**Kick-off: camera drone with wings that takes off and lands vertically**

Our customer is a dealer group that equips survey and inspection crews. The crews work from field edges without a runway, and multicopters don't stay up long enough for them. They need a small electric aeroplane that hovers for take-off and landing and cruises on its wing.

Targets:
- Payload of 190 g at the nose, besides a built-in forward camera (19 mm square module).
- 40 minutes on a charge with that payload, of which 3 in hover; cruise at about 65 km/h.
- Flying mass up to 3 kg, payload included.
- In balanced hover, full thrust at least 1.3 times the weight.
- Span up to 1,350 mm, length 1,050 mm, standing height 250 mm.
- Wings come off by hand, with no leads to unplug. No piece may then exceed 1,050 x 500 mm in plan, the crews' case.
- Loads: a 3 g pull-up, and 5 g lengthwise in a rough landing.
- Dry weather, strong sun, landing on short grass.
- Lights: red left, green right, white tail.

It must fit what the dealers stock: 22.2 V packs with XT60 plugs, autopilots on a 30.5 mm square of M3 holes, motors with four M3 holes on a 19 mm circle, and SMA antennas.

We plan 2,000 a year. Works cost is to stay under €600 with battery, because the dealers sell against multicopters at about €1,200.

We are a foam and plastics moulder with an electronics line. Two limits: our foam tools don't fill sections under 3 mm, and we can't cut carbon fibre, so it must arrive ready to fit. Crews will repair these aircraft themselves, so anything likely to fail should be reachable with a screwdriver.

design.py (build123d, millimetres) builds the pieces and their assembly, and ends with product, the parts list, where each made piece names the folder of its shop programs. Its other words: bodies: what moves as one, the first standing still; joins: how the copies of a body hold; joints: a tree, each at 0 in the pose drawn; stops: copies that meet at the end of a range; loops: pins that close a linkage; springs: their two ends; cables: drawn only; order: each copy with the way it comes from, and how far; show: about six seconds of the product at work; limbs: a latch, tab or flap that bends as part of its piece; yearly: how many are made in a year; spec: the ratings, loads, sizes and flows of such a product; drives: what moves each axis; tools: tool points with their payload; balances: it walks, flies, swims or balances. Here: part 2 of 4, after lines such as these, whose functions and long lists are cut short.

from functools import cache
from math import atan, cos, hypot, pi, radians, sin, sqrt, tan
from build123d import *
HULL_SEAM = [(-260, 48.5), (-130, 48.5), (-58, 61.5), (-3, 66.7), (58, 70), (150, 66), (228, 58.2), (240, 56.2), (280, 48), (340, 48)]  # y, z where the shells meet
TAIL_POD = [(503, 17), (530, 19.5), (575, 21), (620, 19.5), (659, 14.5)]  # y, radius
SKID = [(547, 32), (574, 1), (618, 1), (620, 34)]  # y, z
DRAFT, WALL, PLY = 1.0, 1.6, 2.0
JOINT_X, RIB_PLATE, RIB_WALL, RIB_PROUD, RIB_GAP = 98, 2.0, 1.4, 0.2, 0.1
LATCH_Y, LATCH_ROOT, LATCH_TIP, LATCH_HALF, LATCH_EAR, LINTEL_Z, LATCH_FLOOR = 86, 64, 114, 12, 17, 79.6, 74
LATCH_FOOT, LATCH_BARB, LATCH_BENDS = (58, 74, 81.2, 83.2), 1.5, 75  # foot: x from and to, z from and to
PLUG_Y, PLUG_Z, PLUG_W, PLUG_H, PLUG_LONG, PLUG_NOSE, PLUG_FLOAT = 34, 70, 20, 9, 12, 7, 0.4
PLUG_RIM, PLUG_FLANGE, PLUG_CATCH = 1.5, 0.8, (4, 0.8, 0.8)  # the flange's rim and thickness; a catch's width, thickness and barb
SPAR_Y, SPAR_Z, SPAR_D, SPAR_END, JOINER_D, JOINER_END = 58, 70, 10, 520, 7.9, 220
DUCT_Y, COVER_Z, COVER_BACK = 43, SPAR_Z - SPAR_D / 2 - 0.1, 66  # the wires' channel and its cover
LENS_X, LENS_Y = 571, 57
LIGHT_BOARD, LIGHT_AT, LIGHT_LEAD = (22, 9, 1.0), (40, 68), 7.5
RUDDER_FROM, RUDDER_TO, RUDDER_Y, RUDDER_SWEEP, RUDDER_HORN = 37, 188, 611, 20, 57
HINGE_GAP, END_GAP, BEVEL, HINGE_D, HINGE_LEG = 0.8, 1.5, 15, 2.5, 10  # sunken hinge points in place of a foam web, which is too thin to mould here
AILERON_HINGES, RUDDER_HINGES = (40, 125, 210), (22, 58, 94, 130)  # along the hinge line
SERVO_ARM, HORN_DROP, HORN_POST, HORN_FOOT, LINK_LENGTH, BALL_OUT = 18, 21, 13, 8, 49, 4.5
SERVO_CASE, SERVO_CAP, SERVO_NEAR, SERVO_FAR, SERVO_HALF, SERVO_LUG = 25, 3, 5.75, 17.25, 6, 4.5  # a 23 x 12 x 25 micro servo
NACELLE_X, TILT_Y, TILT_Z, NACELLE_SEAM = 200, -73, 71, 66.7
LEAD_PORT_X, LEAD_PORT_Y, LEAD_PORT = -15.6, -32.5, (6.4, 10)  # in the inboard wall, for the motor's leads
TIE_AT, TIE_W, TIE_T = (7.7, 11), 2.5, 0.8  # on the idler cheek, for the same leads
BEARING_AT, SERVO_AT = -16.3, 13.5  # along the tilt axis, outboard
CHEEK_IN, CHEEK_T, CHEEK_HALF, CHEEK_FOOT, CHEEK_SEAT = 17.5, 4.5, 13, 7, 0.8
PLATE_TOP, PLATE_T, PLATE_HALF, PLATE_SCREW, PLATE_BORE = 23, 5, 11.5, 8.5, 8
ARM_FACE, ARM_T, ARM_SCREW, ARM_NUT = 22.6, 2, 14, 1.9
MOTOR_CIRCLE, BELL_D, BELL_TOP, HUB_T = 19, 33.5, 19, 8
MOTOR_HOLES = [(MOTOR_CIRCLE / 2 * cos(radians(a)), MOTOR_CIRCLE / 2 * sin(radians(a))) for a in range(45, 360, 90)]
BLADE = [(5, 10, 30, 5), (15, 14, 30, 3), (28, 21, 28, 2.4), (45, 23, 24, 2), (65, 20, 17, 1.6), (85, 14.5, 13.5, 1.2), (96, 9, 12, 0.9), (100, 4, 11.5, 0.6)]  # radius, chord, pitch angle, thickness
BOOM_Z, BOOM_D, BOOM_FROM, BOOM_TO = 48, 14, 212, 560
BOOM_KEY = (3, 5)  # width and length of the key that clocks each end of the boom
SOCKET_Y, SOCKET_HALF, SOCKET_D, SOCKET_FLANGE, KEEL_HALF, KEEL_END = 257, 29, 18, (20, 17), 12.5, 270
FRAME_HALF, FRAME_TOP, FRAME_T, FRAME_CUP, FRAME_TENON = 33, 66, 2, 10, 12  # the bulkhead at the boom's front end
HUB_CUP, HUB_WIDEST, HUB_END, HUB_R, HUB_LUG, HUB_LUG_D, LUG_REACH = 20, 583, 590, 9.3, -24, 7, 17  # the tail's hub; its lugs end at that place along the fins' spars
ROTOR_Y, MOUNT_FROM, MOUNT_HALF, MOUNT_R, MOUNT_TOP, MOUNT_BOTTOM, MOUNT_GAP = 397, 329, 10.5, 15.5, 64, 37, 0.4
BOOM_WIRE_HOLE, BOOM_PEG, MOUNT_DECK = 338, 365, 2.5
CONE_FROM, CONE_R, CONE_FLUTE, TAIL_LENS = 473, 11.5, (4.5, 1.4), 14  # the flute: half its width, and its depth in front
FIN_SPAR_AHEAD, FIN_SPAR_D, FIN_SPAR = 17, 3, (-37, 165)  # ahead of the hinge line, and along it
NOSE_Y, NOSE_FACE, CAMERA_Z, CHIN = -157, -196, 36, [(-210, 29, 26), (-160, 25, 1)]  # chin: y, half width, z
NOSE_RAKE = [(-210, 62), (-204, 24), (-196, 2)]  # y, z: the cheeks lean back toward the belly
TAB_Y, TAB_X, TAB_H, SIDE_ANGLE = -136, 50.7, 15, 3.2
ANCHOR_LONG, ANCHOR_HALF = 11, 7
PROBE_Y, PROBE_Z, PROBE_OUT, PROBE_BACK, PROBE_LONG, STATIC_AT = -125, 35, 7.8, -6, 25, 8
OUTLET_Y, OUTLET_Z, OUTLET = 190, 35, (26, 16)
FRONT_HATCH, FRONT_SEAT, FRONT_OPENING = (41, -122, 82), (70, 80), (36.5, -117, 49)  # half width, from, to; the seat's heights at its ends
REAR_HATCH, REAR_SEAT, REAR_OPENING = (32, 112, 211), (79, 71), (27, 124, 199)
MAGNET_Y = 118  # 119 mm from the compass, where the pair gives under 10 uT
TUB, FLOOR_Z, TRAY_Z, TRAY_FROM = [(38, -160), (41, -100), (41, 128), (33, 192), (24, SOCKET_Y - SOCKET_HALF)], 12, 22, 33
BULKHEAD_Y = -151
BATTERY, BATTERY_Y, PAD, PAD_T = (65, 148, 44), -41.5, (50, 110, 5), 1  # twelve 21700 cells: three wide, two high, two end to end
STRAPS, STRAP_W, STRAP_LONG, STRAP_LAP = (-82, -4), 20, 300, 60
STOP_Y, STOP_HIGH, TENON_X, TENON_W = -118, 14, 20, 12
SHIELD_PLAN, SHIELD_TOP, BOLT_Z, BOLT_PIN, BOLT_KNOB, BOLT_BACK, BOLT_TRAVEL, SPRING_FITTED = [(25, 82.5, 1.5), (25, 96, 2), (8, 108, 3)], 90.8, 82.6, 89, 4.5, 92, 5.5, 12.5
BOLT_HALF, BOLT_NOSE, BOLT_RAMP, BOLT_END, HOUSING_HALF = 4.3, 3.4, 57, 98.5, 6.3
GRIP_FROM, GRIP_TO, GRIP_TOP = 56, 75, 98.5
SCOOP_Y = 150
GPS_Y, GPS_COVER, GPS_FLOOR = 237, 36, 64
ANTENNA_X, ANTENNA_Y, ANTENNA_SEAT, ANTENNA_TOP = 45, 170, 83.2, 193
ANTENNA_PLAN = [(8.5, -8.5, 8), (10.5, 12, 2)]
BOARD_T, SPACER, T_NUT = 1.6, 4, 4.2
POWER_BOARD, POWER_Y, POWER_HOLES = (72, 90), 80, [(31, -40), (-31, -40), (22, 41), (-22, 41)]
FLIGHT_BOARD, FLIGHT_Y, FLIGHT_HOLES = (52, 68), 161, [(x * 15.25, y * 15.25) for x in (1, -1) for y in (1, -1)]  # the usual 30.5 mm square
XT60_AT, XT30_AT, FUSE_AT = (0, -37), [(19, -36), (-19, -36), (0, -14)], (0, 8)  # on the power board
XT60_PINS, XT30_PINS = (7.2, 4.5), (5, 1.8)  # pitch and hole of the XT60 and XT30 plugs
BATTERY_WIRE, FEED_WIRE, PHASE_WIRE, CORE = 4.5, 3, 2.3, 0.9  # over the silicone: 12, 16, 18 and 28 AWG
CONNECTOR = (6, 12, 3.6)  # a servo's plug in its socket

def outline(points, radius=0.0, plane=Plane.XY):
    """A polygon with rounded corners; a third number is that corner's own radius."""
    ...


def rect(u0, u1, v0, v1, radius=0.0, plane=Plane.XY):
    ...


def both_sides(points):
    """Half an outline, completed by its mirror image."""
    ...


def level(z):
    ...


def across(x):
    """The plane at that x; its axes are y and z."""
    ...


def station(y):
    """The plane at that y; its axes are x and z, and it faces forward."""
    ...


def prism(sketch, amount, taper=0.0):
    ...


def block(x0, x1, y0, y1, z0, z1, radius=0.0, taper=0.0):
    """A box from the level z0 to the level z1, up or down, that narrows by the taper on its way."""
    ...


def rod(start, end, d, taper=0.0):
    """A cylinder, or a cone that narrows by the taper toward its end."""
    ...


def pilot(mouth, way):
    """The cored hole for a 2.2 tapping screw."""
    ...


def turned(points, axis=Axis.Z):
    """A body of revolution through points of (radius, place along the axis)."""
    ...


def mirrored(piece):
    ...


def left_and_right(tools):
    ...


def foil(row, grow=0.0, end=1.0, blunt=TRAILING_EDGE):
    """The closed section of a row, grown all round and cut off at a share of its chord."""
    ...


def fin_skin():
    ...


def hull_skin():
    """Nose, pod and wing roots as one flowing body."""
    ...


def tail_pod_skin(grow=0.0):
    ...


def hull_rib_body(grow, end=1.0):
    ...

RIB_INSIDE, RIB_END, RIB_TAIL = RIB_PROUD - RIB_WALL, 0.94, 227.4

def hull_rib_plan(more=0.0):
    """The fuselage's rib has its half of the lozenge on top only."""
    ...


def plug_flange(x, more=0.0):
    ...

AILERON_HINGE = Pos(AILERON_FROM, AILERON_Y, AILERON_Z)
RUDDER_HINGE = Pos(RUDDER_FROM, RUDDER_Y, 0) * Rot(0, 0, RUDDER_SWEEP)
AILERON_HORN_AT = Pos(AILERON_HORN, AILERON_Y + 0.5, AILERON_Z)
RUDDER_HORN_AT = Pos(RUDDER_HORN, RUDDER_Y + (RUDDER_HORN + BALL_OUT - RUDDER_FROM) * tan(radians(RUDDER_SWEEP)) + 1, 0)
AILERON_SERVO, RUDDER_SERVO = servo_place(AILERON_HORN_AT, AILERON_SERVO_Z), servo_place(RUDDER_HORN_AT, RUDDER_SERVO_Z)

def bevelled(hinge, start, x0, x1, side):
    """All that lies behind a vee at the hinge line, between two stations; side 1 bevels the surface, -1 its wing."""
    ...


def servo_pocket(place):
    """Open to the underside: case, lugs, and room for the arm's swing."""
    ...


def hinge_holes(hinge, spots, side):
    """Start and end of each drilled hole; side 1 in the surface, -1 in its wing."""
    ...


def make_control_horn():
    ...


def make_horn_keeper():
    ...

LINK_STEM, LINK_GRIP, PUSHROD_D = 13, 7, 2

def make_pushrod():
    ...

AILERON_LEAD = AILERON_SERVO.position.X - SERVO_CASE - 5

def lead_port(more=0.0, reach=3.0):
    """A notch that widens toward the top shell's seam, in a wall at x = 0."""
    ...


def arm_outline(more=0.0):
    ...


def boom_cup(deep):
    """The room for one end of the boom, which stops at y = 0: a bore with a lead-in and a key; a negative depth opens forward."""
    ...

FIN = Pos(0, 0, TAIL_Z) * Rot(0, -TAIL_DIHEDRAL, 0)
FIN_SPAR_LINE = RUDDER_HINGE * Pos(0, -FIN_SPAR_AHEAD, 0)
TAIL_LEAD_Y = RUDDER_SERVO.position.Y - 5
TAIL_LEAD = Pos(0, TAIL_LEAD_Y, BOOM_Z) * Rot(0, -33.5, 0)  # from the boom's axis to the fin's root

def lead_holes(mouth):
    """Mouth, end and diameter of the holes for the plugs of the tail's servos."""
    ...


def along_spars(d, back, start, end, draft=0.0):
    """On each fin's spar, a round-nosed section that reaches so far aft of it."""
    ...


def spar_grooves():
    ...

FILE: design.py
def make_tail_hub(drilled=True):
    """Keyed on the boom's end. Each fin's spar is bonded into a grooved lug, which sets the vee's angle."""
    with BuildPart() as hub:
        add([rod((0, HUB_WIDEST, BOOM_Z), (0, end, BOOM_Z), 2 * HUB_R, 0.6) for end in (BOOM_TO - HUB_CUP, HUB_END)])
        add(along_spars(HUB_LUG_D, 2, FIN_SPAR[0], HUB_LUG))
        add([Pos(0, BOOM_TO, BOOM_Z) * boom_cup(-HUB_CUP), rod((0, HUB_END, BOOM_Z), (0, BOOM_TO, BOOM_Z), BOOM_D - 1, DRAFT), *spar_grooves()], mode=Mode.SUBTRACT)
        if drilled:
            add([rod(*hole) for hole in lead_holes(12)], mode=Mode.SUBTRACT)
    return hub.part


def pod_passage():
    """Half in each shell: the seats of boom and hub, and the way to the tail light."""
    return [rod((0, CONE_FROM, BOOM_Z), (0, BOOM_TO, BOOM_Z), BOOM_D + 0.1), rod((0, BOOM_TO - HUB_CUP - 0.1, BOOM_Z), (0, HUB_END + 0.1, BOOM_Z), 2 * HUB_R + 0.1), rod((0, BOOM_TO, BOOM_Z), (0, 680, BOOM_Z), 6),
            block(-9.5, 9.5, 640, 680, BOOM_Z - 2.5, BOOM_Z + 2.5), block(-12, 12, HUB_END - 11, HUB_END, BOOM_Z - 3, BOOM_Z + 1)]


def lug_pockets():
    """Open to the upper pod's flat face; the fins' roots cover their windows."""
    corners = [(0.9, 0), (LUG_REACH, 0), (LUG_REACH, 6.5), (25, 6.5), (25, 24.1)]
    return left_and_right([prism(outline([(x, BOOM_Z + z) for x, z in corners], plane=station(HUB_END + 0.1)), 11.1)])


def make_upper_tail_pod(drilled=True):
    with BuildPart() as pod:
        add(tail_pod_skin() & block(-30, 30, 480, 700, BOOM_Z, 90))
        add(Part() + [*pod_passage(), *lug_pockets()], mode=Mode.SUBTRACT)
        if drilled:
            add([rod(*hole) for hole in lead_holes(24)], mode=Mode.SUBTRACT)
    return pod.part


def make_lower_tail_pod():
    """With the skid."""
    (y0, z0), (y1, z1), (y2, z2), (y3, z3) = SKID
    with BuildPart() as pod:
        add(tail_pod_skin() & block(-30, 30, 480, 700, 0, BOOM_Z))
        with BuildSketch(level(z1)):
            with Locations((0, (y1 + y2) / 2)):
                SlotOverall(y2 - y1, 3.5, rotation=90)
        with BuildSketch(level(z0)):
            with Locations((0, (y0 + y3) / 2)):
                SlotOverall(y3 - y0, 7, rotation=90)
        loft()
        add(pod_passage(), mode=Mode.SUBTRACT)
    return pod.part


def fin_spar():
    """A carbon rod that lies in the fin's mould."""
    return FIN_SPAR_LINE * rod((FIN_SPAR[0], 0, 0), (FIN_SPAR[1], 0, 0), FIN_SPAR_D)


def fin_pockets():
    """All that opens to the fin's underside."""
    return [*servo_pocket(RUDDER_SERVO), block(10, 35, TAIL_LEAD_Y - 3.8, TAIL_LEAD_Y + 3.8, -25, 2)]


@cache
def make_left_fin(spots=RUDDER_HINGES):
    """Lies flat: X along its span, Z to its upper skin."""
    with BuildPart() as fin:
        add(fin_skin())
        add(FIN.inverse() * tail_pod_skin(0.05), mode=Mode.SUBTRACT)
        add(bevelled(RUDDER_HINGE, -HINGE_GAP / 2, RUDDER_FROM - END_GAP / 2, RUDDER_TO + END_GAP / 2, -1), mode=Mode.SUBTRACT)
        add(Part() + [*fin_pockets(), fin_spar()], mode=Mode.SUBTRACT)
        add([rod(a, b, HINGE_D + 0.05) for a, b in hinge_holes(RUDDER_HINGE, spots, -1)], mode=Mode.SUBTRACT)
    return fin.part.solids().sort_by(SortBy.VOLUME)[-1]


def make_right_fin():
    return mirrored(make_left_fin())


# ---------------------------------------------------------------- fuselage
def under(line, lift=0.0, reach=200):
    """All that lies under a line of (y, z), across the whole fuselage."""
    return prism(outline([*[(y, z + lift) for y, z in line], (line[-1][0], -80), (line[0][0], -80)], plane=across(-reach)), 2 * reach)


def lower_share():
    """What belongs to the lower shell: the thin trailing edges of the wing roots stay whole on the upper one."""
    return under(HULL_SEAM) & prism(outline(both_sides([(130, -250), (130, 180), (60, 195), (44, 225), (38, 330)]), plane=level(-10)), 110)


def seat_z(hatch, seat, y):
    return seat[0] + (seat[1] - seat[0]) * (y - hatch[1]) / (hatch[2] - hatch[1])


MAGNET_Z = seat_z(REAR_HATCH, REAR_SEAT, MAGNET_Y)


def seat_line(hatch, seat):
    return [(y, seat_z(hatch, seat, y)) for y in (hatch[1] - 60, hatch[2] + 60)]


def hatch_body(hatch, seat, recess=False):
    """A hatch's outline above its sloping seat; the hatch narrows upward and its recess widens."""
    half, start, end = hatch
    plan = block(-half - 0.6, half + 0.6, start - 0.6, end + 0.5, 100, 60, 8.5, DRAFT) if recess else block(-half - 0.1, half + 0.1, start - 0.1, end + 0.2, 60, 100, 8, DRAFT)
    return plan - under(seat_line(hatch, seat))


TONGUE_HALF, TONGUE_LONG, TONGUE_TOP, REAR_TONGUE_LONG, REAR_TONGUE_TOP = 15, 7, 74.5, 6, 75


def seam_pockets():
    """Half in each shell: the seats of joiner sleeve, wing sockets, tab anchors, boom bulkhead and boom socket, and hollows in the wing roots."""
    seam, flange, (wide, high) = HULL_SEAM[0][1], TAB_X - ANCHOR_LONG, SOCKET_FLANGE
    return [rod((-110, SPAR_Y, SPAR_Z), (110, SPAR_Y, SPAR_Z), SPAR_D + 0.1), block(-84, 84, SPAR_Y + 11, 160, 62, 70.6, 4),
            *left_and_right([block(25, 110, PLUG_Y - 11.7, PLUG_Y + 11.7, PLUG_Z - 6.2, PLUG_Z + 5.2), rod((30, TAB_Y, seam), (60, TAB_Y, seam), 6.2),
                             block(30, flange + 0.05, TAB_Y - ANCHOR_HALF - 0.2, TAB_Y + ANCHOR_HALF + 0.2, seam - ANCHOR_HALF - 0.2, seam + ANCHOR_HALF + 0.2)]),
            block(-FRAME_HALF - 0.1, FRAME_HALF + 0.1, BOOM_FROM - FRAME_T - 0.05, BOOM_FROM + 0.05, TRAY_Z + PLY, FRAME_TOP + 0.05),
            block(-wide - 0.1, wide + 0.1, SOCKET_Y - 1.05, SOCKET_Y + 1.05, BOOM_Z - high - 0.1, BOOM_Z + high + 0.1), rod((0, BOOM_FROM, BOOM_Z), (0, 300, BOOM_Z), SOCKET_D + 0.05)]


def keel(more=0.0):
    """The upper shell reaches down to the boom's axis, so that the socket is bedded all round."""
    return block(-KEEL_HALF - more, KEEL_HALF + more, TUB[-1][1] - 20 * more, KEEL_END + more, BOOM_Z, BOOM_Z + 14)


@cache
def hull_foam():
    """The skin between nose and wing joints, less the ribs' seats."""
    with BuildPart() as foam:
        add(hull_skin())
        add(block(RIB_PLATE - JOINT_X, JOINT_X - RIB_PLATE, NOSE_Y, 300, -10, 110), mode=Mode.INTERSECT)
        for seat in left_and_right([hull_rib_plan(0.1) - hull_rib_body(RIB_INSIDE - 0.05, RIB_END - 0.1)]):
            add(seat, mode=Mode.SUBTRACT)
    return foam.part


def antenna_plan(more=0.0):
    return both_sides([(x + more, y + more * (1 if y > 0 else -1), r) for x, y, r in ANTENNA_PLAN])


def gps_plan(more=0.0):
    half = GPS_COVER / 2 + more
    return block(-half, half, GPS_Y - half, GPS_Y + half, 55, 95, 4)


def upper_shell_hollows():
    """Open to the underside: over the video unit, round the hatches' tongues, and along the leads of antennas and satellite module."""
    return [block(-36, 36, NOSE_Y - 5, FRONT_OPENING[1] + 8, 40, 66, 4, 1.5), block(-TONGUE_HALF - 1, TONGUE_HALF + 1, FRONT_HATCH[1] - TONGUE_LONG - 2, FRONT_OPENING[1] + 4, 60, TONGUE_TOP + 0.1),
            block(-TONGUE_HALF - 1, TONGUE_HALF + 1, REAR_OPENING[2] - 4, GPS_Y - 13.5, 50, REAR_TONGUE_TOP + 0.1),
            block(-ANTENNA_X, ANTENNA_X, ANTENNA_Y - 4, ANTENNA_Y + 4, 50, 70), block(-40, 40, SPAR_Y + 10, REAR_OPENING[1] + 12, 50, 73, 4, DRAFT)]


@cache
def make_upper_shell():
    with BuildPart() as shell:
        add(hull_foam())
        add(lower_share() - keel(), mode=Mode.SUBTRACT)
        for hatch, seat, (half, start, end) in ((FRONT_HATCH, FRONT_SEAT, FRONT_OPENING), (REAR_HATCH, REAR_SEAT, REAR_OPENING)):
            add(hatch_body(hatch, seat, True), mode=Mode.SUBTRACT)
            add(block(-half - 0.6, half + 0.6, start, end, 84, 45, 5, 1), mode=Mode.SUBTRACT)
        add(Part() + [*seam_pockets(), *upper_shell_hollows()], mode=Mode.SUBTRACT)
        add([rod((x, y, 60), (x, y, 95), 7.4) for x, y in board_screws()[2:4]], mode=Mode.SUBTRACT)  # for the screwdriver to the power board's rear screws
        add(rod((0, MAGNET_Y, MAGNET_Z - 3), (0, MAGNET_Y, 95), 6.1), mode=Mode.SUBTRACT)
        extrude(outline(both_sides([(25.1, 75), *[(x + 0.1, y + 0.1, r) for x, y, r in SHIELD_PLAN[1:]]]), plane=level(SHIELD_TOP - 2)), 10, mode=Mode.SUBTRACT)
        add(block(-HOUSING_HALF - 0.1, HOUSING_HALF + 0.1, 78, 106.6, BOLT_Z - 1.6, 95), mode=Mode.SUBTRACT)
        add(gps_plan(0.1) - hull_skin().translate((0, 0, -1.25)), mode=Mode.SUBTRACT)
        add(block(-13, 13, GPS_Y - 15, GPS_Y + 13, GPS_FLOOR, 95, 2), mode=Mode.SUBTRACT)
        base = prism(outline(antenna_plan(0.1), plane=level(ANTENNA_SEAT - 7)), 15).translate((ANTENNA_X, ANTENNA_Y, 0))
        add(left_and_right([base, rod((ANTENNA_X, ANTENNA_Y, 50), (ANTENNA_X, ANTENNA_Y, 80), 10.5), block(LATCH_BENDS + 1, 110, LATCH_Y - 20.5, LATCH_Y + 20.5, LATCH_FLOOR, 100, 2),
                            block(LATCH_FOOT[0] - 0.2, 80, LATCH_Y - 17.5, LATCH_Y + 17.5, LATCH_FOOT[2], 100)]), mode=Mode.SUBTRACT)
    return shell.part


def tub():
    """The bays in the lower shell: the battery's floor lies deeper than the boards' tray."""
    with BuildPart() as bays:
        extrude(outline(both_sides([(x + 1, y) for x, y in TUB]), plane=level(75)), FLOOR_Z - 75, taper=1)
        add(block(-60, 60, TRAY_FROM, 260, 0, TRAY_Z), mode=Mode.SUBTRACT)
        extrude(outline(both_sides([(25, TRAY_FROM - 2), (25, 135), (9, 135), (9, 190)]), plane=level(TRAY_Z + 1)), -13, taper=1)  # air passes under the boards
        extrude(outline(both_sides([(40, -105), (46.5, -70), (46.5, 90), (43, 130), (35, 170)]), plane=level(75)), -45, taper=1)
        add(block(-22, 22, -112, 20, FLOOR_Z + 1, FLOOR_Z - 4, 4, 1))
        for y in STRAPS:
            add(block(-36, 36, y - STRAP_W / 2 - 1, y + STRAP_W / 2 + 1, FLOOR_Z - 2, FLOOR_Z + 1))
        add([rod((x, y, TRAY_Z - 3), (x, y, TRAY_Z + 1), 10.5) for x, y in board_screws()])
        add(keel(0.05))
    return bays.part


def board_screws():
    return [(x, middle + y) for middle, holes in ((POWER_Y, POWER_HOLES), (FLIGHT_Y, FLIGHT_HOLES)) for x, y in holes]


PROBE_LEAD = ((58, PROBE_Y, PROBE_Z), (35, PROBE_Y, PROBE_Z), 4)


def air_outlet(reach=25):
    """Through the left side, under the wing's root."""
    with BuildPart() as port:
        with BuildSketch(across(25)), Locations((OUTLET_Y, OUTLET_Z)):
            SlotOverall(*OUTLET)
        extrude(amount=reach, taper=-DRAFT)
    return port.part


@cache
def make_lower_shell(drilled=True):
    with BuildPart() as shell:
        add(hull_foam())
        add(lower_share(), mode=Mode.INTERSECT)
        add(tub().fuse(*seam_pockets()), mode=Mode.SUBTRACT)
        add(left_and_right([air_outlet()]), mode=Mode.SUBTRACT)
        if drilled:
            add(rod(*PROBE_LEAD), mode=Mode.SUBTRACT)
    return shell.part


def nose_hollows():
    """Open to the rear: the camera's seat, the air's way, and the tabs' slots."""
    z = HULL_SEAM[0][1]
    return [prism(rect(-37, 37, 19, 67, 8, station(NOSE_Y + 1)), 25, 2), prism(rect(-9.6, 9.6, CAMERA_Z - 9.6, CAMERA_Z + 9.6, 1, station(NOSE_Y)), 34),
            *left_and_right([block(42.5, 60, NOSE_Y - 2.3, NOSE_Y + 1, z - TAB_H / 2 - 0.1, z + TAB_H / 2 + 0.1), block(42.5, 44.6, NOSE_Y - 14.5, NOSE_Y, z - TAB_H / 2 - 0.1, z + TAB_H / 2 + 0.1)])]


def make_nose():
    with BuildPart() as nose:
        add(hull_skin() & block(-80, 80, -230, NOSE_Y, -10, 110))
        extrude(outline(both_sides([(32, -5), (34, 62, 9)]), plane=station(-210)), -210 - NOSE_FACE, taper=14, mode=Mode.SUBTRACT)
        for y, half, z in CHIN:  # scooped out between the cheeks
            with BuildSketch(station(y)):
                add(rect(-half, half, -20, z))
        loft(mode=Mode.SUBTRACT)
        add(under(NOSE_RAKE), mode=Mode.SUBTRACT)
        add(Part() + nose_hollows(), mode=Mode.SUBTRACT)
        add(rod((0, -210, CAMERA_Z), (0, -185, CAMERA_Z), 14.4), mode=Mode.SUBTRACT)
        with BuildSketch(station(-175)):
            with Locations((0, 51)):
                SlotOverall(38, 5)
        extrude(amount=30, mode=Mode.SUBTRACT)
    return nose.part


def grip_seat():
    """Under the front hatch: a hollow, and room for the grip's foot and for the bolt's nose."""
    tip = SHIELD_PLAN[0][1] - BOLT_NOSE - 0.9
    return [block(-31, 31, -110, 48, 60, 95, 6) & under(seat_line(FRONT_HATCH, FRONT_SEAT), 5.5),
            block(-7.1, 7.1, GRIP_FROM - 3.1, FRONT_HATCH[2] + 1, 70, BOLT_Z - 0.2), prism(outline([(tip, 70), (tip, BOLT_Z + 1.5), (tip + 2.5, BOLT_Z + 5.2), (tip + 6, BOLT_Z + 5.2), (tip + 6, 70)], plane=across(-BOLT_HALF - 0.7)), 2 * BOLT_HALF + 1.4)]


def make_front_hatch():
    seat = seat_line(FRONT_HATCH, FRONT_SEAT)
    with BuildPart() as hatch:
        add(hull_skin() & hatch_body(FRONT_HATCH, FRONT_SEAT))
        add(block(-TONGUE_HALF, TONGUE_HALF, FRONT_HATCH[1] - TONGUE_LONG, FRONT_HATCH[1] + 5, 60, TONGUE_TOP, 2, 1.5) - under(seat))
        add(grip_seat(), mode=Mode.SUBTRACT)
        add(block(-1.4, 1.4, GRIP_FROM - 0.1, GRIP_TO + 0.1, 70, 100, 1), mode=Mode.SUBTRACT)
    return hatch.part


def finger_hollow():
    """Under the lip of the rear hatch's vent, for a fingertip to lift it by."""
    return block(-9, 9, SCOOP_Y - 12, SCOOP_Y + 2.5, 60, 84, 3)


def make_rear_hatch():
    """A tongue holds its rear end, a magnet its front end."""
    end = REAR_HATCH[2]
    with BuildPart() as hatch:
        add(hull_skin() & hatch_body(REAR_HATCH, REAR_SEAT))
        add(block(-TONGUE_HALF, TONGUE_HALF, end - 5, end + REAR_TONGUE_LONG, 60, REAR_TONGUE_TOP, 2, 1.5) - under(seat_line(REAR_HATCH, REAR_SEAT)))
        add([rod((0, MAGNET_Y, 60), (0, MAGNET_Y, MAGNET_Z + 3), 6.1), finger_hollow()], mode=Mode.SUBTRACT)
        extrude(outline([(SCOOP_Y - 2.5, 60), (SCOOP_Y + 5, 60), (SCOOP_Y + 5, 79), (SCOOP_Y + 16, 87), (SCOOP_Y + 16, 95), (SCOOP_Y - 2.5, 95)], plane=across(-7)), 14, mode=Mode.SUBTRACT)  # air vent
    return hatch.part


def make_hatch_grip():
    """A fin to lift the hatch by; the bolt holds its foot down."""
    foot = BOLT_Z - 0.2
    with BuildPart() as grip:
        add(block(-7, 7, GRIP_FROM - 3, FRONT_HATCH[2] - 0.6, foot - 1.8, foot, 1))
        add(block(-1.3, 1.3, GRIP_FROM, GRIP_TO, foot - 0.5, GRIP_TOP, 1.1, 0.7))
    return grip.part


def make_latch_housing():
    """The shield on the bridge, with the bolt's channel under it."""
    low, start = BOLT_Z - 0.2, SHIELD_PLAN[0][1]
    with BuildPart() as housing:
        extrude(outline(both_sides(SHIELD_PLAN), plane=level(SHIELD_TOP - 2)), 2, taper=4)
        add(block(-HOUSING_HALF, HOUSING_HALF, start + 0.2, 106.5, SHIELD_TOP - 2, low, 0, 0.6))
        add(block(-BOLT_HALF - 0.25, BOLT_HALF + 0.25, start - 2, BOLT_BACK + SPRING_FITTED + 0.05, low, SHIELD_TOP - 2, 0, 0.6), mode=Mode.SUBTRACT)
        with BuildSketch(level(SHIELD_TOP)):
            with Locations((0, BOLT_PIN + BOLT_TRAVEL / 2)):
                SlotOverall(BOLT_TRAVEL + BOLT_KNOB, BOLT_KNOB + 0.4, rotation=90)
        extrude(amount=-2.5, mode=Mode.SUBTRACT)
    return housing.part


def make_latch_seat():
    with BuildPart() as seat:
        add(block(-HOUSING_HALF, HOUSING_HALF, SHIELD_PLAN[0][1] + 0.2, 106.5, BOLT_Z - 1.6, BOLT_Z - 0.2, 1))
    return seat.part


def bolt_hollows():
    """Its core, and the fork for the spring."""
    start, top = SHIELD_PLAN[0][1], BOLT_Z + 6
    return [block(1.7 - BOLT_HALF, BOLT_HALF - 1.7, start + 0.5, BOLT_BACK - 1.6, BOLT_Z, top - 1.6, 0, DRAFT), block(1.7 - BOLT_HALF, BOLT_HALF - 1.7, BOLT_BACK, BOLT_END + 1, top + 1, BOLT_Z - 1, 0, 0.6)]


def make_latch_bolt():
    """The closing hatch pushes it back by its ramp; two legs beside the spring lengthen its guide."""
    tip, top = SHIELD_PLAN[0][1] - BOLT_NOSE, BOLT_Z + 6
    with BuildPart() as bolt:
        extrude(outline([(tip, BOLT_Z), (BOLT_END, BOLT_Z), (BOLT_END - 0.1, top), (tip + 5.4 / tan(radians(BOLT_RAMP)), top), (tip, BOLT_Z + 0.6)], plane=across(0)), BOLT_HALF + 1, both=True)
        add(block(-BOLT_HALF, BOLT_HALF, tip - 1, BOLT_END + 1, BOLT_Z, top, 0, DRAFT), mode=Mode.INTERSECT)
        add(bolt_hollows(), mode=Mode.SUBTRACT)
        add(rod((0, BOLT_PIN, top - 0.5), (0, BOLT_PIN, GRIP_TOP), BOLT_KNOB, 0.6))
    return bolt.part


SPRING = {"wire": 0.4, "outer": 4.6, "active_coils": 8, "free_length": 17}


def make_latch_spring():
    with BuildPart() as spring:
        with BuildSketch():
            Circle(SPRING["outer"] / 2)
            Circle(SPRING["outer"] / 2 - SPRING["wire"], mode=Mode.SUBTRACT)
        extrude(amount=SPRING_FITTED)
    return spring.part


def make_satellite_cover():
    with BuildPart() as cover:
        add(hull_skin().translate((0, 0, 0.3)) & gps_plan())
        add(hull_skin().translate((0, 0, -1.2)), mode=Mode.SUBTRACT)
    return cover.part


def make_antenna_base():
    """Its seat is z = 0; the hole takes an SMA bulkhead jack."""
    with BuildPart() as base:
        extrude(outline(antenna_plan(), plane=level(-7)), 7, taper=2)
        extrude(outline([(x, y, max(r - WALL, 0.8)) for x, y, r in antenna_plan(-WALL)], plane=level(-7)), 7 - WALL, taper=2, mode=Mode.SUBTRACT)
        Hole(3.25)
    return base.part


def make_nose_tab():
    """Lies on the fuselage's side at its screw: X outward, Y aft. Its tongue is glued into the nose."""
    step, slope = NOSE_Y - TAB_Y - 0.1, tan(radians(SIDE_ANGLE))
    face = lambda y, out: (0.05 + out + y * slope, y)
    inner = 42.6 - TAB_X
    with BuildPart() as tab:
        extrude(outline([face(10, 0), face(10, 1.8), face(step - 1.9, 1.8), (inner + 1.9, step - 2.1), (inner + 1.9, step - 14), (inner, step - 14), (inner, step - 0.2), face(step, 0)]), TAB_H / 2, both=True)
        add(rod((-2, 0, 0), (4, 0, 0), 2.4), mode=Mode.SUBTRACT)
        add(rod((1.5, 0, 0), (4, 0, 0), 4.6), mode=Mode.SUBTRACT)
    return tab.part


def make_tab_anchor():
    """A boss through the foam, along X, with a flange inside the bay."""
    with BuildPart() as anchor:
        extrude(rect(-ANCHOR_HALF, ANCHOR_HALF, -ANCHOR_HALF, ANCHOR_HALF, 2, across(-ANCHOR_LONG)), -WALL)
        add(rod((-ANCHOR_LONG, 0, 0), (0, 0, 0), 6.1, 0.6))
        add(pilot((0, 0, 0), (-1, 0, 0)), mode=Mode.SUBTRACT)
    return anchor.part


def probe_notches():
    """One for the probe in front, one for the sensor's lead toward the fuselage."""
    return [rod((PROBE_OUT, -15, 0), (PROBE_OUT, -10, 0), 4.05).fuse(block(PROBE_OUT - 2.025, PROBE_OUT + 2.025, -15, -10, 0, 4)), rod((-1, 0, 0), (2, 0, 0), 4.05).fuse(block(-1, 2, -2.025, 2.025, 0, 4))]


def make_probe_mount():
    """A tray on the fuselage's side; X outward from the skin, the probe's axis at z = 0."""
    with BuildPart() as mount:
        add(block(0, 13.5, -13, 13, 3, -4, 1.5, 1.5))
        add(block(1.5, 12, -11.5, 11.5, 3, -2.4, 0.8, 1.5), mode=Mode.SUBTRACT)
        add(probe_notches(), mode=Mode.SUBTRACT)
    return mount.part


def make_sensor_hood():
    """The clear lid of that tray, with a tower for the airspeed sensor."""
    with BuildPart() as hood:
        add(block(0.4, 13.5, -13, 13, 0, 1.2, 1.5))
        add(block(2.3, 13.3, -7.5, 7.5, 0, 31, 3, DRAFT))
        add(block(3.5, 12.1, -6.3, 6.3, 0, 29.8, 1.8, DRAFT), mode=Mode.SUBTRACT)
    return hood.part


def make_battery_floor():
    slot = BATTERY[0] / 2 + 1.2
    with BuildPart() as floor:
        with BuildSketch():
            add(outline(both_sides([(37, BULKHEAD_Y - 3), (39.7, -100), (39.7, TRAY_FROM - 1)]), 2))
            with Locations(*[(x, y) for x in (slot, -slot) for y in STRAPS]):
                RectangleRounded(2.6, STRAP_W + 2, 0.8, mode=Mode.SUBTRACT)
            with Locations(*[(x, y + PLY / 2) for x in (TENON_X, -TENON_X) for y in (BULKHEAD_Y, STOP_Y)]):
                Rectangle(TENON_W + 0.3, PLY + 0.3, mode=Mode.SUBTRACT)
            with Locations((0, BATTERY_Y)), GridLocations(0, 36, 1, 3):
                RectangleRounded(34, 28, 6, mode=Mode.SUBTRACT)
        extrude(amount=PLY)
    return floor.part


def tenons():
    """The right half of the lower edge of a plywood piece that stands in the battery floor."""
    return [(TENON_X - TENON_W / 2, PLY), (TENON_X - TENON_W / 2, 0), (TENON_X + TENON_W / 2, 0), (TENON_X + TENON_W / 2, PLY)]


def make_battery_stop():
    """Keeps the pack off the video unit; its ends are bonded to the bay's walls. The board tray's edge stops the pack behind."""
    with BuildPart() as stop:
        extrude(outline(both_sides([*tenons(), (39, PLY), (39.2, PLY + STOP_HIGH, 1.5)])), PLY)
    return stop.part


def make_nose_bulkhead():
    """Stands on the battery floor by two tenons; air and the camera's lead pass its window."""
    with BuildPart() as bulkhead:
        with BuildSketch():
            add(outline(both_sides([*tenons(), (37.3, PLY), (37.8, 36), (35, 36), (35, 53, 4)])))
            add(rect(-28, 28, 9, 46, 6), mode=Mode.SUBTRACT)
        extrude(amount=PLY)
    return bulkhead.part


def make_board_tray():
    with BuildPart() as tray:
        with BuildSketch():
            add(outline(both_sides([(39.8, TRAY_FROM + 0.5), (39.8, 128), (31.8, 192), (25.3, BOOM_FROM + 6)]), 2))
            with Locations((0, BOOM_FROM - FRAME_T / 2)), GridLocations(2 * FRAME_TENON, 0, 2, 1):
                Rectangle(TENON_W + 0.3, FRAME_T + 0.3, mode=Mode.SUBTRACT)
            with Locations(*board_screws()):
                Circle(T_NUT / 2 - 0.02, mode=Mode.SUBTRACT)
            add([rect(-24, 24, POWER_Y - 40.5, POWER_Y + 31, 6), rect(-9, 9, FLIGHT_Y - 24, FLIGHT_Y + 24, 5)], mode=Mode.SUBTRACT)
        extrude(amount=PLY)
    return tray.part


def make_battery_pad():
    with BuildPart() as pad:
        with BuildSketch():
            RectangleRounded(*PAD)
        extrude(amount=PAD_T)
    return pad.part


def board(size, holes):
    with BuildPart() as bare:
        with BuildSketch():
            RectangleRounded(*size, 3)
            with Locations(*holes):
                Circle(1.6, mode=Mode.SUBTRACT)
        extrude(amount=BOARD_T)
    return bare.part


def make_power_board():
    with BuildPart() as bare:
        add(board(POWER_BOARD, POWER_HOLES))
        for spots, (pitch, d) in (([XT60_AT], XT60_PINS), (XT30_AT, XT30_PINS)):
            with Locations(*spots), GridLocations(pitch, 0, 2, 1):
                Hole(d / 2)
    return bare.part


def make_flight_controller():
    return board(FLIGHT_BOARD, FLIGHT_HOLES)


def make_light_board():
    with BuildPart() as bare:
        with BuildSketch():
            RectangleRounded(*LIGHT_BOARD[:2], 1)
        extrude(amount=LIGHT_BOARD[2])
    return bare.part


# ---------------------------------------------------------------- bought parts
def screw(d, length, head, key, tip=0.3):
    """head: points of (radius, z) from the top down; key: the width of its cross."""
    top = head[0][1]
    with BuildPart() as part:
        add(turned([(0, top), *head, (d / 2, head[-1][1]), (d / 2, tip - length), (max(d / 2 - tip, 0.2), -length), (0, -length)] if head[-1][0] > d / 2 else
                   [(0, top), *head, (d / 2, tip - length), (d / 2 - tip, -length), (0, -length)]))
        with BuildSketch(level(top)):
            Rectangle(key, 0.5)
            Rectangle(0.5, key)
        extrude(amount=-1, mode=Mode.SUBTRACT)
    return part.part


def pan_screw(d, length):
    r, high, key = {2: (2, 1.6, 2), 2.5: (2.5, 2.1, 2.4), 3: (2.8, 2.4, 2.6)}[d]
    return screw(d, length, [(0.6 * r, high), (0.92 * r, 0.65 * high), (r, 0.25 * high), (r, 0)], key)


def tapping_screw(length):
    return screw(2.2, length, [(1.4, 1.8), (2.1, 1.05), (2.1, 0)], 2.2, 1.75)


def nut(d, flats, high):
    with BuildPart() as part:
        with BuildSketch():
            RegularPolygon(flats / 2, 6, major_radius=False)
            Circle(d / 2, mode=Mode.SUBTRACT)
        extrude(amount=high)
    return part.part


def make_t_nut():
    """M3; its flange bears under the tray at z = 0. The prongs that bite the plywood are left off."""
    with BuildPart() as part:
        add(turned([(1.5, -0.8), (4.5, -0.8), (4.5, 0), (T_NUT / 2, 0), (T_NUT / 2, 4.5), (1.5, 4.5)]))
    return part.part


def tube(d, bore, length, plane=Plane.XY):
    with BuildPart() as part:
        with BuildSketch(plane):
            Circle(d / 2)
            if bore:
                Circle(bore / 2, mode=Mode.SUBTRACT)
        extrude(amount=length)
    return part.part

def make_wing_joiner():
    """Along X, with a lead-in at each end."""
    r = JOINER_D / 2
    with BuildPart() as joiner:
        add(turned([(3, -JOINER_END), (r - 0.6, -JOINER_END), (r, 1.5 - JOINER_END), (r, JOINER_END - 1.5), (r - 0.6, JOINER_END), (3, JOINER_END)], Axis.X))
    return joiner.part


def make_lead_grommet():
    with BuildPart() as grommet:
        add(lead_port(1, 1.8))
        add(lead_port(2, 1) - lead_port(-0.03), mode=Mode.SUBTRACT)
        extrude(rect(LEAD_PORT_Y - 2.2, LEAD_PORT_Y + 2.2, NACELLE_SEAM + 1, NACELLE_SEAM + LEAD_PORT[1] - 1, 1.2, across(0)), 2, both=True, mode=Mode.SUBTRACT)
    return grommet.part


def make_cable_tie():
    """Round the idler cheek's rear edge and the motor's three leads."""
    long, low = 4.4 + 3 * PHASE_WIRE, TIE_T + 0.1
    with BuildPart() as tie:
        extrude(rect(-TIE_T, long + TIE_T, low - TIE_T, CHEEK_T + TIE_T, TIE_T, station(0)), TIE_W / 2, both=True)
        add(block(long, long + 3.2, -2, 2, low, CHEEK_T, 0.5))
        extrude(rect(0, long, low, CHEEK_T, plane=station(0)), 3, both=True, mode=Mode.SUBTRACT)
    return tie.part


def make_servo_connector():
    """Along Y: the loom's socket, and the servo's plug with its key."""
    wide, long, high = CONNECTOR
    with BuildPart() as connector:
        add(block(-wide / 2, wide / 2, -long / 2, long / 6, -high / 2, high / 2, 0.3))
        add([block(0.6 - wide / 2, wide / 2 - 0.6, 0, long / 2, 0.6 - high / 2, high / 2 - 0.6), block(-0.6, 0.6, 0, long / 2 - 1, 0, high / 2)])
    return connector.part


def boom_wire_hole(less=0.0):
    return block(less - 4.2, 4.2 - less, BOOM_WIRE_HOLE - 6 + less, BOOM_WIRE_HOLE + 8 - less, 0, 10, 3 - less)


def make_boom_grommet():
    with BuildPart() as grommet:
        add(rod((0, BOOM_FROM, 0), (0, BOOM_TO, 0), BOOM_D + 1) & boom_wire_hole(0.03))
        add([rod((0, BOOM_FROM, 0), (0, BOOM_TO, 0), BOOM_D - 3), boom_wire_hole(0.8)], mode=Mode.SUBTRACT)
    return grommet.part


def make_boom():
    with BuildPart() as boom:
        add(rod((0, BOOM_FROM, 0), (0, BOOM_TO, 0), BOOM_D))
        add(rod((0, BOOM_FROM, 0), (0, BOOM_TO, 0), BOOM_D - 2), mode=Mode.SUBTRACT)
        add(boom_wire_hole(), mode=Mode.SUBTRACT)
        add(rod((0, BOOM_PEG, 0), (0, BOOM_PEG, -10), 3.05), mode=Mode.SUBTRACT)
        with BuildSketch(), Locations((0, BOOM_FROM), (0, BOOM_TO)):  # notches for the keys
            RectangleRounded(BOOM_KEY[0] + 0.05, 2 * BOOM_KEY[1] + 2, 1)
        extrude(amount=-BOOM_D, mode=Mode.SUBTRACT)
    return boom.part


MOTOR_THREAD, SHAFT_END, NUT_DEPTH = 4, BELL_TOP + HUB_T + 7, 8  # the shaft passes right through the nut's nylon ring


def make_motor_stator():
    """Foot, bearing tube and twelve wound teeth."""
    with BuildPart() as stator:
        with BuildSketch():
            Circle(9)
            with Locations(*MOTOR_HOLES):
                Circle(3)
        extrude(amount=MOTOR_THREAD + 0.5)
        add(rod((0, 0, 0), (0, 0, 15.5), 13))
        with BuildSketch(level(6.2)):
            with PolarLocations(9.4, 12):
                Rectangle(7, 3.2)
        extrude(amount=8.6)
        with BuildSketch(level(7)):
            with PolarLocations(13.2, 12):
                Rectangle(1, 5.4)
        extrude(amount=7)
        add([rod((x, y, 0), (x, y, MOTOR_THREAD + 0.5), 3) for x, y in MOTOR_HOLES], mode=Mode.SUBTRACT)
        add([rod((0, 0, 0), (0, 0, 16), 5.1), rod((0, 0, 0), (0, 0, 2), 8)], mode=Mode.SUBTRACT)
    return stator.part


def make_motor_bell():
    """Magnet ring, spoked top, shaft and its retaining collar."""
    r = BELL_D / 2
    with BuildPart() as bell:
        add(turned([(0, 0.6), (3.5, 0.6), (3.5, 1.9), (2.5, 1.9), (2.5, 15.6), (5, 15.6), (6, 16.8), (14.3, 15.2), (14.3, 5.5), (r, 5.5), (r, 16), (r - 1, 16.8), (7, 18.4), (6.5, BELL_TOP),
                    (2.5, BELL_TOP), (2.5, SHAFT_END - 0.4), (2.1, SHAFT_END), (0, SHAFT_END)]))
        with BuildSketch(level(14)):
            with PolarLocations(0, 6):
                add(outline([(7.8, -2.4), (13.5, -5.2), (13.5, 5.2), (7.8, 2.4)], 1.2))
            Circle(14.2, mode=Mode.INTERSECT)
        extrude(amount=6, mode=Mode.SUBTRACT)
    return bell.part


@cache
def make_propeller():
    """8 x 5 inches; lifts when it turns anticlockwise, seen from above."""
    sections = []
    for radius, chord, angle, thick in BLADE:
        nose = Vector(0, cos(radians(angle)), sin(radians(angle))) * chord
        middle = Vector(radius, 0, HUB_T / 2 + 0.5)
        sections.append(foil((*(middle + nose * 0.45), *(middle - nose * 0.55), thick, 0.04 * chord), blunt=0.4))
    blade = Solid.make_loft(sections)
    with BuildPart() as propeller:
        Cylinder(7.5, HUB_T, align=(Align.CENTER, Align.CENTER, Align.MIN))
        with PolarLocations(0, 2):
            add(blade)
        Hole(2.52)
    return propeller.part


def make_propeller_nut():
    with BuildPart() as dome:
        add(nut(5, 8, 4))
        add(turned([(0, 10), (1.5, 9.7), (2.8, 8.8), (3.5, 7.6), (3.8, 6.2), (3.8, 4), (2.5, 4), (2.5, NUT_DEPTH), (0, NUT_DEPTH + 0.5)]))
    return dome.part


def make_speed_controller():
    with BuildPart() as controller:
        add(block(-6.5, 6.5, -14, 14, 0, 3.6, 1))
        add([block(x - 0.5, x + 0.5, -10, 10, 3.6, 5) for x in (-5, -2.5, 0, 2.5, 5)])
    return controller.part


def make_servo_case():
    """The top of the gear cap is x = 0, and the shaft points along X."""
    with BuildPart() as case:
        extrude(rect(-SERVO_NEAR, SERVO_FAR, -SERVO_HALF, SERVO_HALF, 0.6, across(-SERVO_CASE)), SERVO_CASE - SERVO_CAP)
        extrude(rect(-SERVO_NEAR - SERVO_LUG, SERVO_FAR + SERVO_LUG, -SERVO_HALF, SERVO_HALF, 1, across(-8.5)), 1.5)
        add([rod((-SERVO_CAP, 0, 0), (0, 0, 0), 11.4), rod((-SERVO_CAP, 6.5, 0), (-0.5, 6.5, 0), 6)])
        add([rod((-9, y, 0), (-6, y, 0), 2) for y in (-SERVO_NEAR - 2.5, SERVO_FAR + 2.5)], mode=Mode.SUBTRACT)
        add(rod((-6, 0, 0), (0, 0, 0), 5.06), mode=Mode.SUBTRACT)
    return case.part


def spline_teeth(more=0.0):
    return [((r + more) * cos(k * pi / 12), (r + more) * sin(k * pi / 12)) for k, r in enumerate([2.5, 2.2] * 12)]


def make_tilt_servo_shaft():
    with BuildPart() as shaft:
        add(rod((-5.95, 0, 0), (0.4, 0, 0), 5))
        extrude(outline(spline_teeth(), plane=across(0.4)), 4)
        add(rod((-1, 0, 0), (5, 0, 0), 2.5), mode=Mode.SUBTRACT)
    return shaft.part


def make_tilt_arm():
    """Lies as its cheek does."""
    face = ARM_FACE - CHEEK_IN
    with BuildPart() as arm:
        extrude(level(face - ARM_T) * arm_outline(), ARM_T)
        add(rod((0, 0, SERVO_AT + 0.6 - CHEEK_IN), (0, 0, face), 7))
        extrude(outline(spline_teeth(0.005), plane=level(SERVO_AT + 4.4 - CHEEK_IN)), -5, mode=Mode.SUBTRACT)
        add([rod((0, 0, -5), (0, 0, 9), 2.7), rod((0, ARM_SCREW, 0), (0, ARM_SCREW, 9), 2.3)], mode=Mode.SUBTRACT)
    return arm.part


def make_servo_output():
    """Shaft and arm."""
    with BuildPart() as output:
        with BuildSketch(across(2.5)):
            with BuildLine():
                CenterArc((0, 0), 3.6, 0, 360)
                CenterArc((0, SERVO_ARM), 2.4, 0, 360)
            make_hull()
            with Locations((0, SERVO_ARM)):
                Circle(1.05, mode=Mode.SUBTRACT)
        extrude(amount=2)
        add([rod((-5.95, 0, 0), (2.5, 0, 0), 5), rod((0.3, 0, 0), (2.5, 0, 0), 7), rod((4.5, 0, 0), (5.6, 0, 0), 4)])
    return output.part


def make_link_ball():
    """About X; its collar stands on the arm."""
    with BuildPart() as ball:
        Sphere(2.4)
        add(rod((1 - BALL_OUT, 0, 0), (1.9, 0, 0), 6), mode=Mode.INTERSECT)
        add(turned([(0, 1 - BALL_OUT), (2, 1 - BALL_OUT), (2, 1.5 - BALL_OUT), (1.45, 1.9 - BALL_OUT), (1.45, -1), (0, -1)], Axis.X))
        add(rod((-5, 0, 0), (5, 0, 0), 2.05), mode=Mode.SUBTRACT)
    return ball.part


def make_link_socket():
    """Its stem points along Y."""
    with BuildPart() as socket:
        add(rod((-1.1, 0, 0), (1.1, 0, 0), 7))
        add(turned([(0, 2.5), (1.1, 2.5), (1.9, 6), (1.9, LINK_STEM), (1, LINK_STEM), (1, LINK_STEM - LINK_GRIP - 0.5), (0, LINK_STEM - LINK_GRIP - 0.5)], Axis.Y))
        Sphere(2.44, mode=Mode.SUBTRACT)
    return socket.part


def make_hinge_fork():
    """The hinge's pin lies along X; this half points forward."""
    r = HINGE_D / 2
    with BuildPart() as fork:
        add(turned([(0, 0), (r, 0), (r, 2 - HINGE_LEG), (0.5, -HINGE_LEG), (0, -HINGE_LEG)], Axis.Y))
        add(rod((-r, 0, 0), (r, 0, 0), 2) & rod((0, -2, 0), (0, 2, 0), HINGE_D))
        add(block(-0.5, 0.5, -1.8, 2, -2, 2), mode=Mode.SUBTRACT)
        add(rod((-0.8, 0, 0), (0.8, 0, 0), 0.8))
    return fork.part


def make_hinge_eye():
    r = HINGE_D / 2
    with BuildPart() as eye:
        add(turned([(0, 1.6), (1, 1.6), (r, 2), (r, HINGE_LEG - 2), (0.5, HINGE_LEG), (0, HINGE_LEG)], Axis.Y))
        add([rod((-0.45, 0, 0), (0.45, 0, 0), 1.8), block(-0.45, 0.45, 0, 1.9, -0.8, 0.8)])
        add(rod((-1, 0, 0), (1, 0, 0), 0.86), mode=Mode.SUBTRACT)
    return eye.part


PLUG_PINS = [(-6.2, 0, 3), (6.2, 0, 3), *[(y, z, 0.8) for y in (-3.2, -1.6, 0, 1.6, 3.2) for z in (1.5, -1.5)]]  # y, z, diameter


def plug_body():
    """Its face is x = 0."""
    return prism(rect(-PLUG_W / 2, PLUG_W / 2, -PLUG_H / 2, PLUG_H / 2, 2, across(0)), PLUG_LONG)


def plug_nose(x, more=0.0):
    wide, high = PLUG_W / 2 - 1.3 + more, PLUG_H / 2 - 1.3 + more
    return rect(-wide, wide, -high, high, 1.5, across(x))


def make_wing_plug():
    """Its pointed pins stand back in a shroud, which the socket's nose centres before they meet. It floats on the rib's plate, between a flange in front and two catches behind."""
    (wide, thick, barb), edge = PLUG_CATCH, PLUG_W / 2
    tip = edge + PLUG_FLOAT + barb
    with BuildPart() as plug:
        add(plug_body())
        extrude(plug_flange(0), PLUG_FLANGE)
        for side in (1, -1):
            extrude(rect(RIB_PLATE, PLUG_LONG, side * (edge - 0.6), side * edge), wide / 2 + 0.4, both=True, mode=Mode.SUBTRACT)
            extrude(outline([(RIB_PLATE, side * (tip - thick)), (RIB_PLATE, side * tip), (PLUG_LONG, side * edge), (PLUG_LONG, side * (edge - thick))]), wide / 2, both=True)
        extrude(plug_nose(0, 0.1), PLUG_NOSE, mode=Mode.SUBTRACT)
        for y, z, d in PLUG_PINS:
            add(Pos(0, y, z) * turned([(0, 2), (d / 4, 2), (d / 2, 2.6), (d / 2, PLUG_NOSE), (0, PLUG_NOSE)], Axis.X))
    return plug.part


def make_wing_socket():
    """Its sprung contacts close on the plug's pins, and its ears bear on the rib's plate."""
    with BuildPart() as socket:
        add(plug_body())
        extrude(rect(-PLUG_W / 2 - 1.5, PLUG_W / 2 + 1.5, -PLUG_H / 2 + 1, PLUG_H / 2 - 1, 1, across(RIB_PLATE - RIB_GAP)), 1.5)
        extrude(plug_nose(0), -PLUG_NOSE)
        chamfer(socket.faces().sort_by(Axis.X)[0].edges(), 0.8)
        for y, z, d in PLUG_PINS:
            add(Pos(-PLUG_NOSE, y, z) * turned([(0, 0), (d / 2 + 0.25, 0), (d / 2, 0.4), (d / 2, 6), (0, 6)], Axis.X), mode=Mode.SUBTRACT)
    return socket.part


def keyed(w, t, z0, z1):
    """The outline of an XT plug; the two corners at its minus pole, toward -X, are cut off as its key."""
    return prism(outline([(w / 2, -t / 2), (t / 3 - w / 2, -t / 2), (-w / 2, -t / 6), (-w / 2, t / 6), (t / 3 - w / 2, t / 2), (w / 2, t / 2)], plane=level(z0)), z1 - z0)


def solder_pins(pitch, hole):
    return [rod((x, 0, 0), (x, 0, -BOARD_T - 0.8), hole - 0.1) for x in (pitch / 2, -pitch / 2)]


def make_xt60_inlet():
    with BuildPart() as inlet:
        add([keyed(15.5, 8.1, 0, 16), *solder_pins(*XT60_PINS)])
        add(keyed(13.8, 6.4, 8, 16), mode=Mode.SUBTRACT)
    return inlet.part


def make_xt60_plug():
    with BuildPart() as plug:
        add([keyed(13.84, 6.44, 8, 16), keyed(15.5, 8.1, 16, 25)])
    return plug.part


def make_xt30_pair():
    with BuildPart() as pair_of_plugs:
        add([keyed(10.2, 5.2, 0, 16), *solder_pins(*XT30_PINS)])
    return pair_of_plugs.part


def make_main_fuse():
    """A bolt-down fuse across two terminals 30 mm apart, with their screws."""
    with BuildPart() as fuse:
        add([block(x - 4.5, x + 4.5, -4.5, 4.5, 0, 5) for x in (15, -15)])
        add(block(-20.5, 20.5, -6, 6, 4.5, 6, 2))
        add([block(-9, 9, -6, 6, 2.5, 8.5, 1), *[rod((x, 0, 5.5), (x, 0, 9), 9) for x in (15, -15)]])
    return fuse.part


def make_battery():
    w, l, h = BATTERY
    with BuildPart() as battery:
        extrude(rect(-w / 2, w / 2, 0, h, 4, station(l / 2)), l)
    return battery.part


def make_battery_strap():
    """A loop of 228 mm round battery, pad and floor; its ends lap on top."""
    w, top = BATTERY[0] / 2, PLY + PAD_T + BATTERY[2]
    with BuildPart() as strap:
        extrude(rect(-w - 1, w + 1, -1, top + 1, 1.2, station(0)), STRAP_W / 2, both=True)
        extrude(rect(-w, w, 0, top, 0.2, station(0)), STRAP_W / 2, both=True, mode=Mode.SUBTRACT)
        add(block(-STRAP_LAP / 2, STRAP_LAP / 2, -STRAP_W / 2, STRAP_W / 2, top + 1, top + 2.5))
    return strap.part


def make_camera():
    """A 19 mm micro camera that looks along -Y."""
    with BuildPart() as camera:
        extrude(rect(-9.5, 9.5, -9.5, 9.5, 1.5, station(0)), -14)
        add(turned([(0, 0), (6, 0), (6, -2), (7, -2), (7, -7.5), (5.5, -7.5), (5, -6.6), (3, -7.4), (0, -7.7)], Axis.Y))
    return camera.part


def make_video_unit():
    with BuildPart() as unit:
        add(block(-22, 22, -15, 15, 0, 10, 2))
        add([block(x - 0.6, x + 0.6, -13, 13, 10, 16) for x in range(-18, 19, 4)])
    return unit.part


def make_satellite_module():
    with BuildPart() as module:
        add([block(-12.5, 12.5, -12.5, 12.5, 0, 3.5, 2), block(-9, 9, -9, 9, 3.5, 7.5, 1)])
    return module.part


def make_receiver():
    with BuildPart() as receiver:
        add(block(-10, 10, -7, 7, 0, 4, 1))
    return receiver.part


def make_pitot_probe():
    """Points forward from y = 0. The inner tube takes the total pressure at the tip; four holes in the side let the static pressure into the ring round it."""
    with BuildPart() as probe:
        add(turned([(0.6, 3), (1, 3), (1, 2.5 - PROBE_LONG), (1.6, 2.5 - PROBE_LONG), (1.6, 0), (2, 0), (2, 2 - PROBE_LONG), (1.6, 0.7 - PROBE_LONG), (0.9, -PROBE_LONG), (0.6, -PROBE_LONG)], Axis.Y))
        for x, z in ((1, 0), (0, 1), (-1, 0), (0, -1)):
            add(rod((1.3 * x, STATIC_AT - PROBE_LONG, 1.3 * z), (3 * x, STATIC_AT - PROBE_LONG, 3 * z), 0.7), mode=Mode.SUBTRACT)
    return probe.part


def make_airspeed_sensor():
    """Its foot has a stepped socket for both of the probe's tubes, and a way up from each to the differential cell."""
    axis = lambda y: (0, PROBE_BACK + y, 2.4)
    with BuildPart() as sensor:
        add([block(-3.2, 3.2, PROBE_BACK - 4, 4.5, 0, 5.3), block(-0.6, 0.6, -4.5, 4.5, 5.3, 24), block(-2, 3.2, -5.9, 2, 5.3, 12, 0.5)])
        add([rod(axis(-4), axis(0), 4.05), rod(axis(0), axis(1.6), 3.2), rod(axis(1.6), axis(4.6), 2.05)], mode=Mode.SUBTRACT)
        add([rod(axis(y), (0, PROBE_BACK + y, 9), 0.8) for y in (1, 3.9)], mode=Mode.SUBTRACT)
    return sensor.part


def make_antenna_jack():
    """An SMA bulkhead jack, 1/4-36; its shoulder is z = 0."""
    with BuildPart() as jack:
        add(nut(1, 8, 2).translate((0, 0, -2)))
        add([rod((0, 0, 0), (0, 0, 9.5), 6.35), block(-3, 3, -3, 3, -17.5, -2)])
    return jack.part


ANTENNA_NUT = 2


def make_antenna():
    high = ANTENNA_TOP - ANTENNA_SEAT - ANTENNA_NUT
    with BuildPart() as antenna:
        add(turned([(3.175, 0), (4.9, 0), (4.9, 15), (4.4, 15.3), (4.9, 15.6), (4.9, 38), (4, 50), (3.9, high - 3), (3.2, high - 1.1), (1.8, high - 0.2), (0, high), (0, 6.5), (3.175, 6.5)]))
        add(rod((-5.1, 0, 20), (5.1, 0, 20), 2.2))  # the rivet of its knuckle
    return antenna.part


# ---------------------------------------------------------------- places
def axes(place):
    return [(place * Pos(*way)).position - place.position for way in ((1, 0, 0), (0, 1, 0), (0, 0, 1))]


def flipped(point):
    x, y, z = point
    return Vector(-x, y, z)


def opposite(place, symmetric="x"):
    """The place across the centre plane, for a piece that is symmetric along that axis of its own, or is the mirrored piece ("x")."""
    x, _, z = [flipped(way) * (-1 if name == symmetric else 1) for name, way in zip("xyz", axes(place))]
    return Location(Plane(flipped(place.position), x, z))


def pair(places, symmetric="x"):
    """The left places, then the right ones."""
    places = places if isinstance(places, list) else [places]
    return [*places, *[opposite(place, symmetric) for place in places]]


OUTBOARD, INBOARD, UPSIDE_DOWN = Rot(0, 90, 0), Rot(0, -90, 0), Rot(180, 0, 0)  # where a piece's Z comes to point
NACELLE = Pos(NACELLE_X, 0, 0)
PIVOT = Pos(NACELLE_X, TILT_Y, TILT_Z)
DRIVE_CHEEK = PIVOT * Location(Plane((CHEEK_IN, 0, 0), (0, 1, 0), (1, 0, 0)))
IDLER_CHEEK = PIVOT * Location(Plane((-CHEEK_IN, 0, 0), (0, -1, 0), (-1, 0, 0)))
MOTORS = [*pair(PIVOT * Pos(0, 0, PLATE_TOP)), Pos(0, ROTOR_Y, MOUNT_TOP)]
HINGES = [*pair([AILERON_HINGE * Pos(x, 0, 0) for x in AILERON_HINGES]), *pair([FIN * RUDDER_HINGE * Pos(x, 0, 0) for x in RUDDER_HINGES])]
LEFT_SERVOS, LEFT_HORNS = [AILERON_SERVO, FIN * RUDDER_SERVO], [AILERON_HORN_AT, FIN * RUDDER_HORN_AT]
SURFACES = ["left aileron", "right aileron", "left ruddervator", "right ruddervator"]


def each_side(places, symmetric):
    """For each of the four control surfaces, in their order."""
    return [side for place in places for side in pair(place, symmetric)]


ARM_BALLS = [servo * Pos(3.5 + BALL_OUT, 0, SERVO_ARM) for servo in LEFT_SERVOS]
HORN_BALLS = [horn * Pos(BALL_OUT, 0, -HORN_DROP) for horn in LEFT_HORNS]
LINKS = [Location(Plane((a.position + b.position) / 2, axes(b)[0], axes(b)[0].cross(b.position - a.position))) for a, b in zip(ARM_BALLS, HORN_BALLS)]
BALLS = ARM_BALLS + HORN_BALLS
LINK_ENDS = [link * Rot(turn, 0, 0) * Pos(0, -LINK_LENGTH / 2, 0) for turn in (0, 180) for link in LINKS]
BOARD_Z = TRAY_Z + PLY + SPACER
POWER_TOP, FLIGHT_TOP = Pos(0, POWER_Y, BOARD_Z + BOARD_T), Pos(0, FLIGHT_Y, BOARD_Z + BOARD_T)
BATTERY_Z = FLOOR_Z + PLY + PAD_T
TAB = Pos(TAB_X, TAB_Y, HULL_SEAM[0][1])
PROBE_MOUNT = Pos(51.1, PROBE_Y, PROBE_Z) * Rot(0, 0, -2.7)
ANTENNAS = pair(Pos(ANTENNA_X, ANTENNA_Y, ANTENNA_SEAT))
FRONT_CONTROLLER, REAR_CONTROLLER = NACELLE * Pos(0, -21.5, 62.01) * Rot(-2.4, 0, 0), Pos(0, 360, MOUNT_TOP - MOUNT_DECK) * UPSIDE_DOWN
VIDEO_UNIT, RECEIVER, CAMERA = Pos(0, -133.5, FLOOR_Z + PLY), Pos(0, 202.5, TRAY_Z + PLY), Pos(0, NOSE_Y - 34, CAMERA_Z)
TIP_LIGHT, TAIL_LIGHT = Location(Plane((LENS_X, *LIGHT_AT), (0, 1, 0), (1, 0, 0))), Pos(0, TAIL_POD[-1][0], BOOM_Z) * Rot(-90, 0, 0)
TIE = IDLER_CHEEK * Pos(-TIE_AT[0], TIE_AT[1], 0) * Rot(0, 0, 180)
# The servos' plugs: in the nacelle, in the aileron servo's pocket, and at the foot of the tail servo's pocket
TILT_PLUG, AILERON_PLUG, TAIL_PLUG = NACELLE * Pos(9.5, -24, 72) * Rot(0, 0, 180), Pos(AILERON_LEAD, 79, COVER_Z + CONNECTOR[2] / 2), TAIL_LEAD * Pos(15, 0, 0) * Rot(0, 0, -90)

if __name__ == "__main__":
    tapping, motor_screw = tapping_screw(9.5), pan_screw(3, 8)
    short_motor_screw, board_screw, board_nut = pan_screw(3, 6), pan_screw(3, 8), make_t_nut()
    cheek_screw, link_screw, link_nut = screw(2.5, 8, [(2.8, 0), (1.25, -1.55)], 2.2), pan_screw(2, 10), nut(2, 4, 1.6)
    stator, bell, dome, controller, propeller = make_motor_stator(), make_motor_bell(), make_propeller_nut(), make_speed_controller(), make_propeller()
    case, output, ball, socket, fork, eye = make_servo_case(), make_servo_output(), make_link_ball(), make_link_socket(), make_hinge_fork(), make_hinge_eye()
    horn, keeper, pushrod, light, spacer, magnet = make_control_horn(), make_horn_keeper(), make_pushrod(), make_light_board(), tube(7, 4.3, SPACER), tube(6, 0, 3)
    outer_ring = turned([(2.9, 0), (4.75, 0), (4.75, 0.9), (4, 0.9), (4, 4), (2.9, 4)])
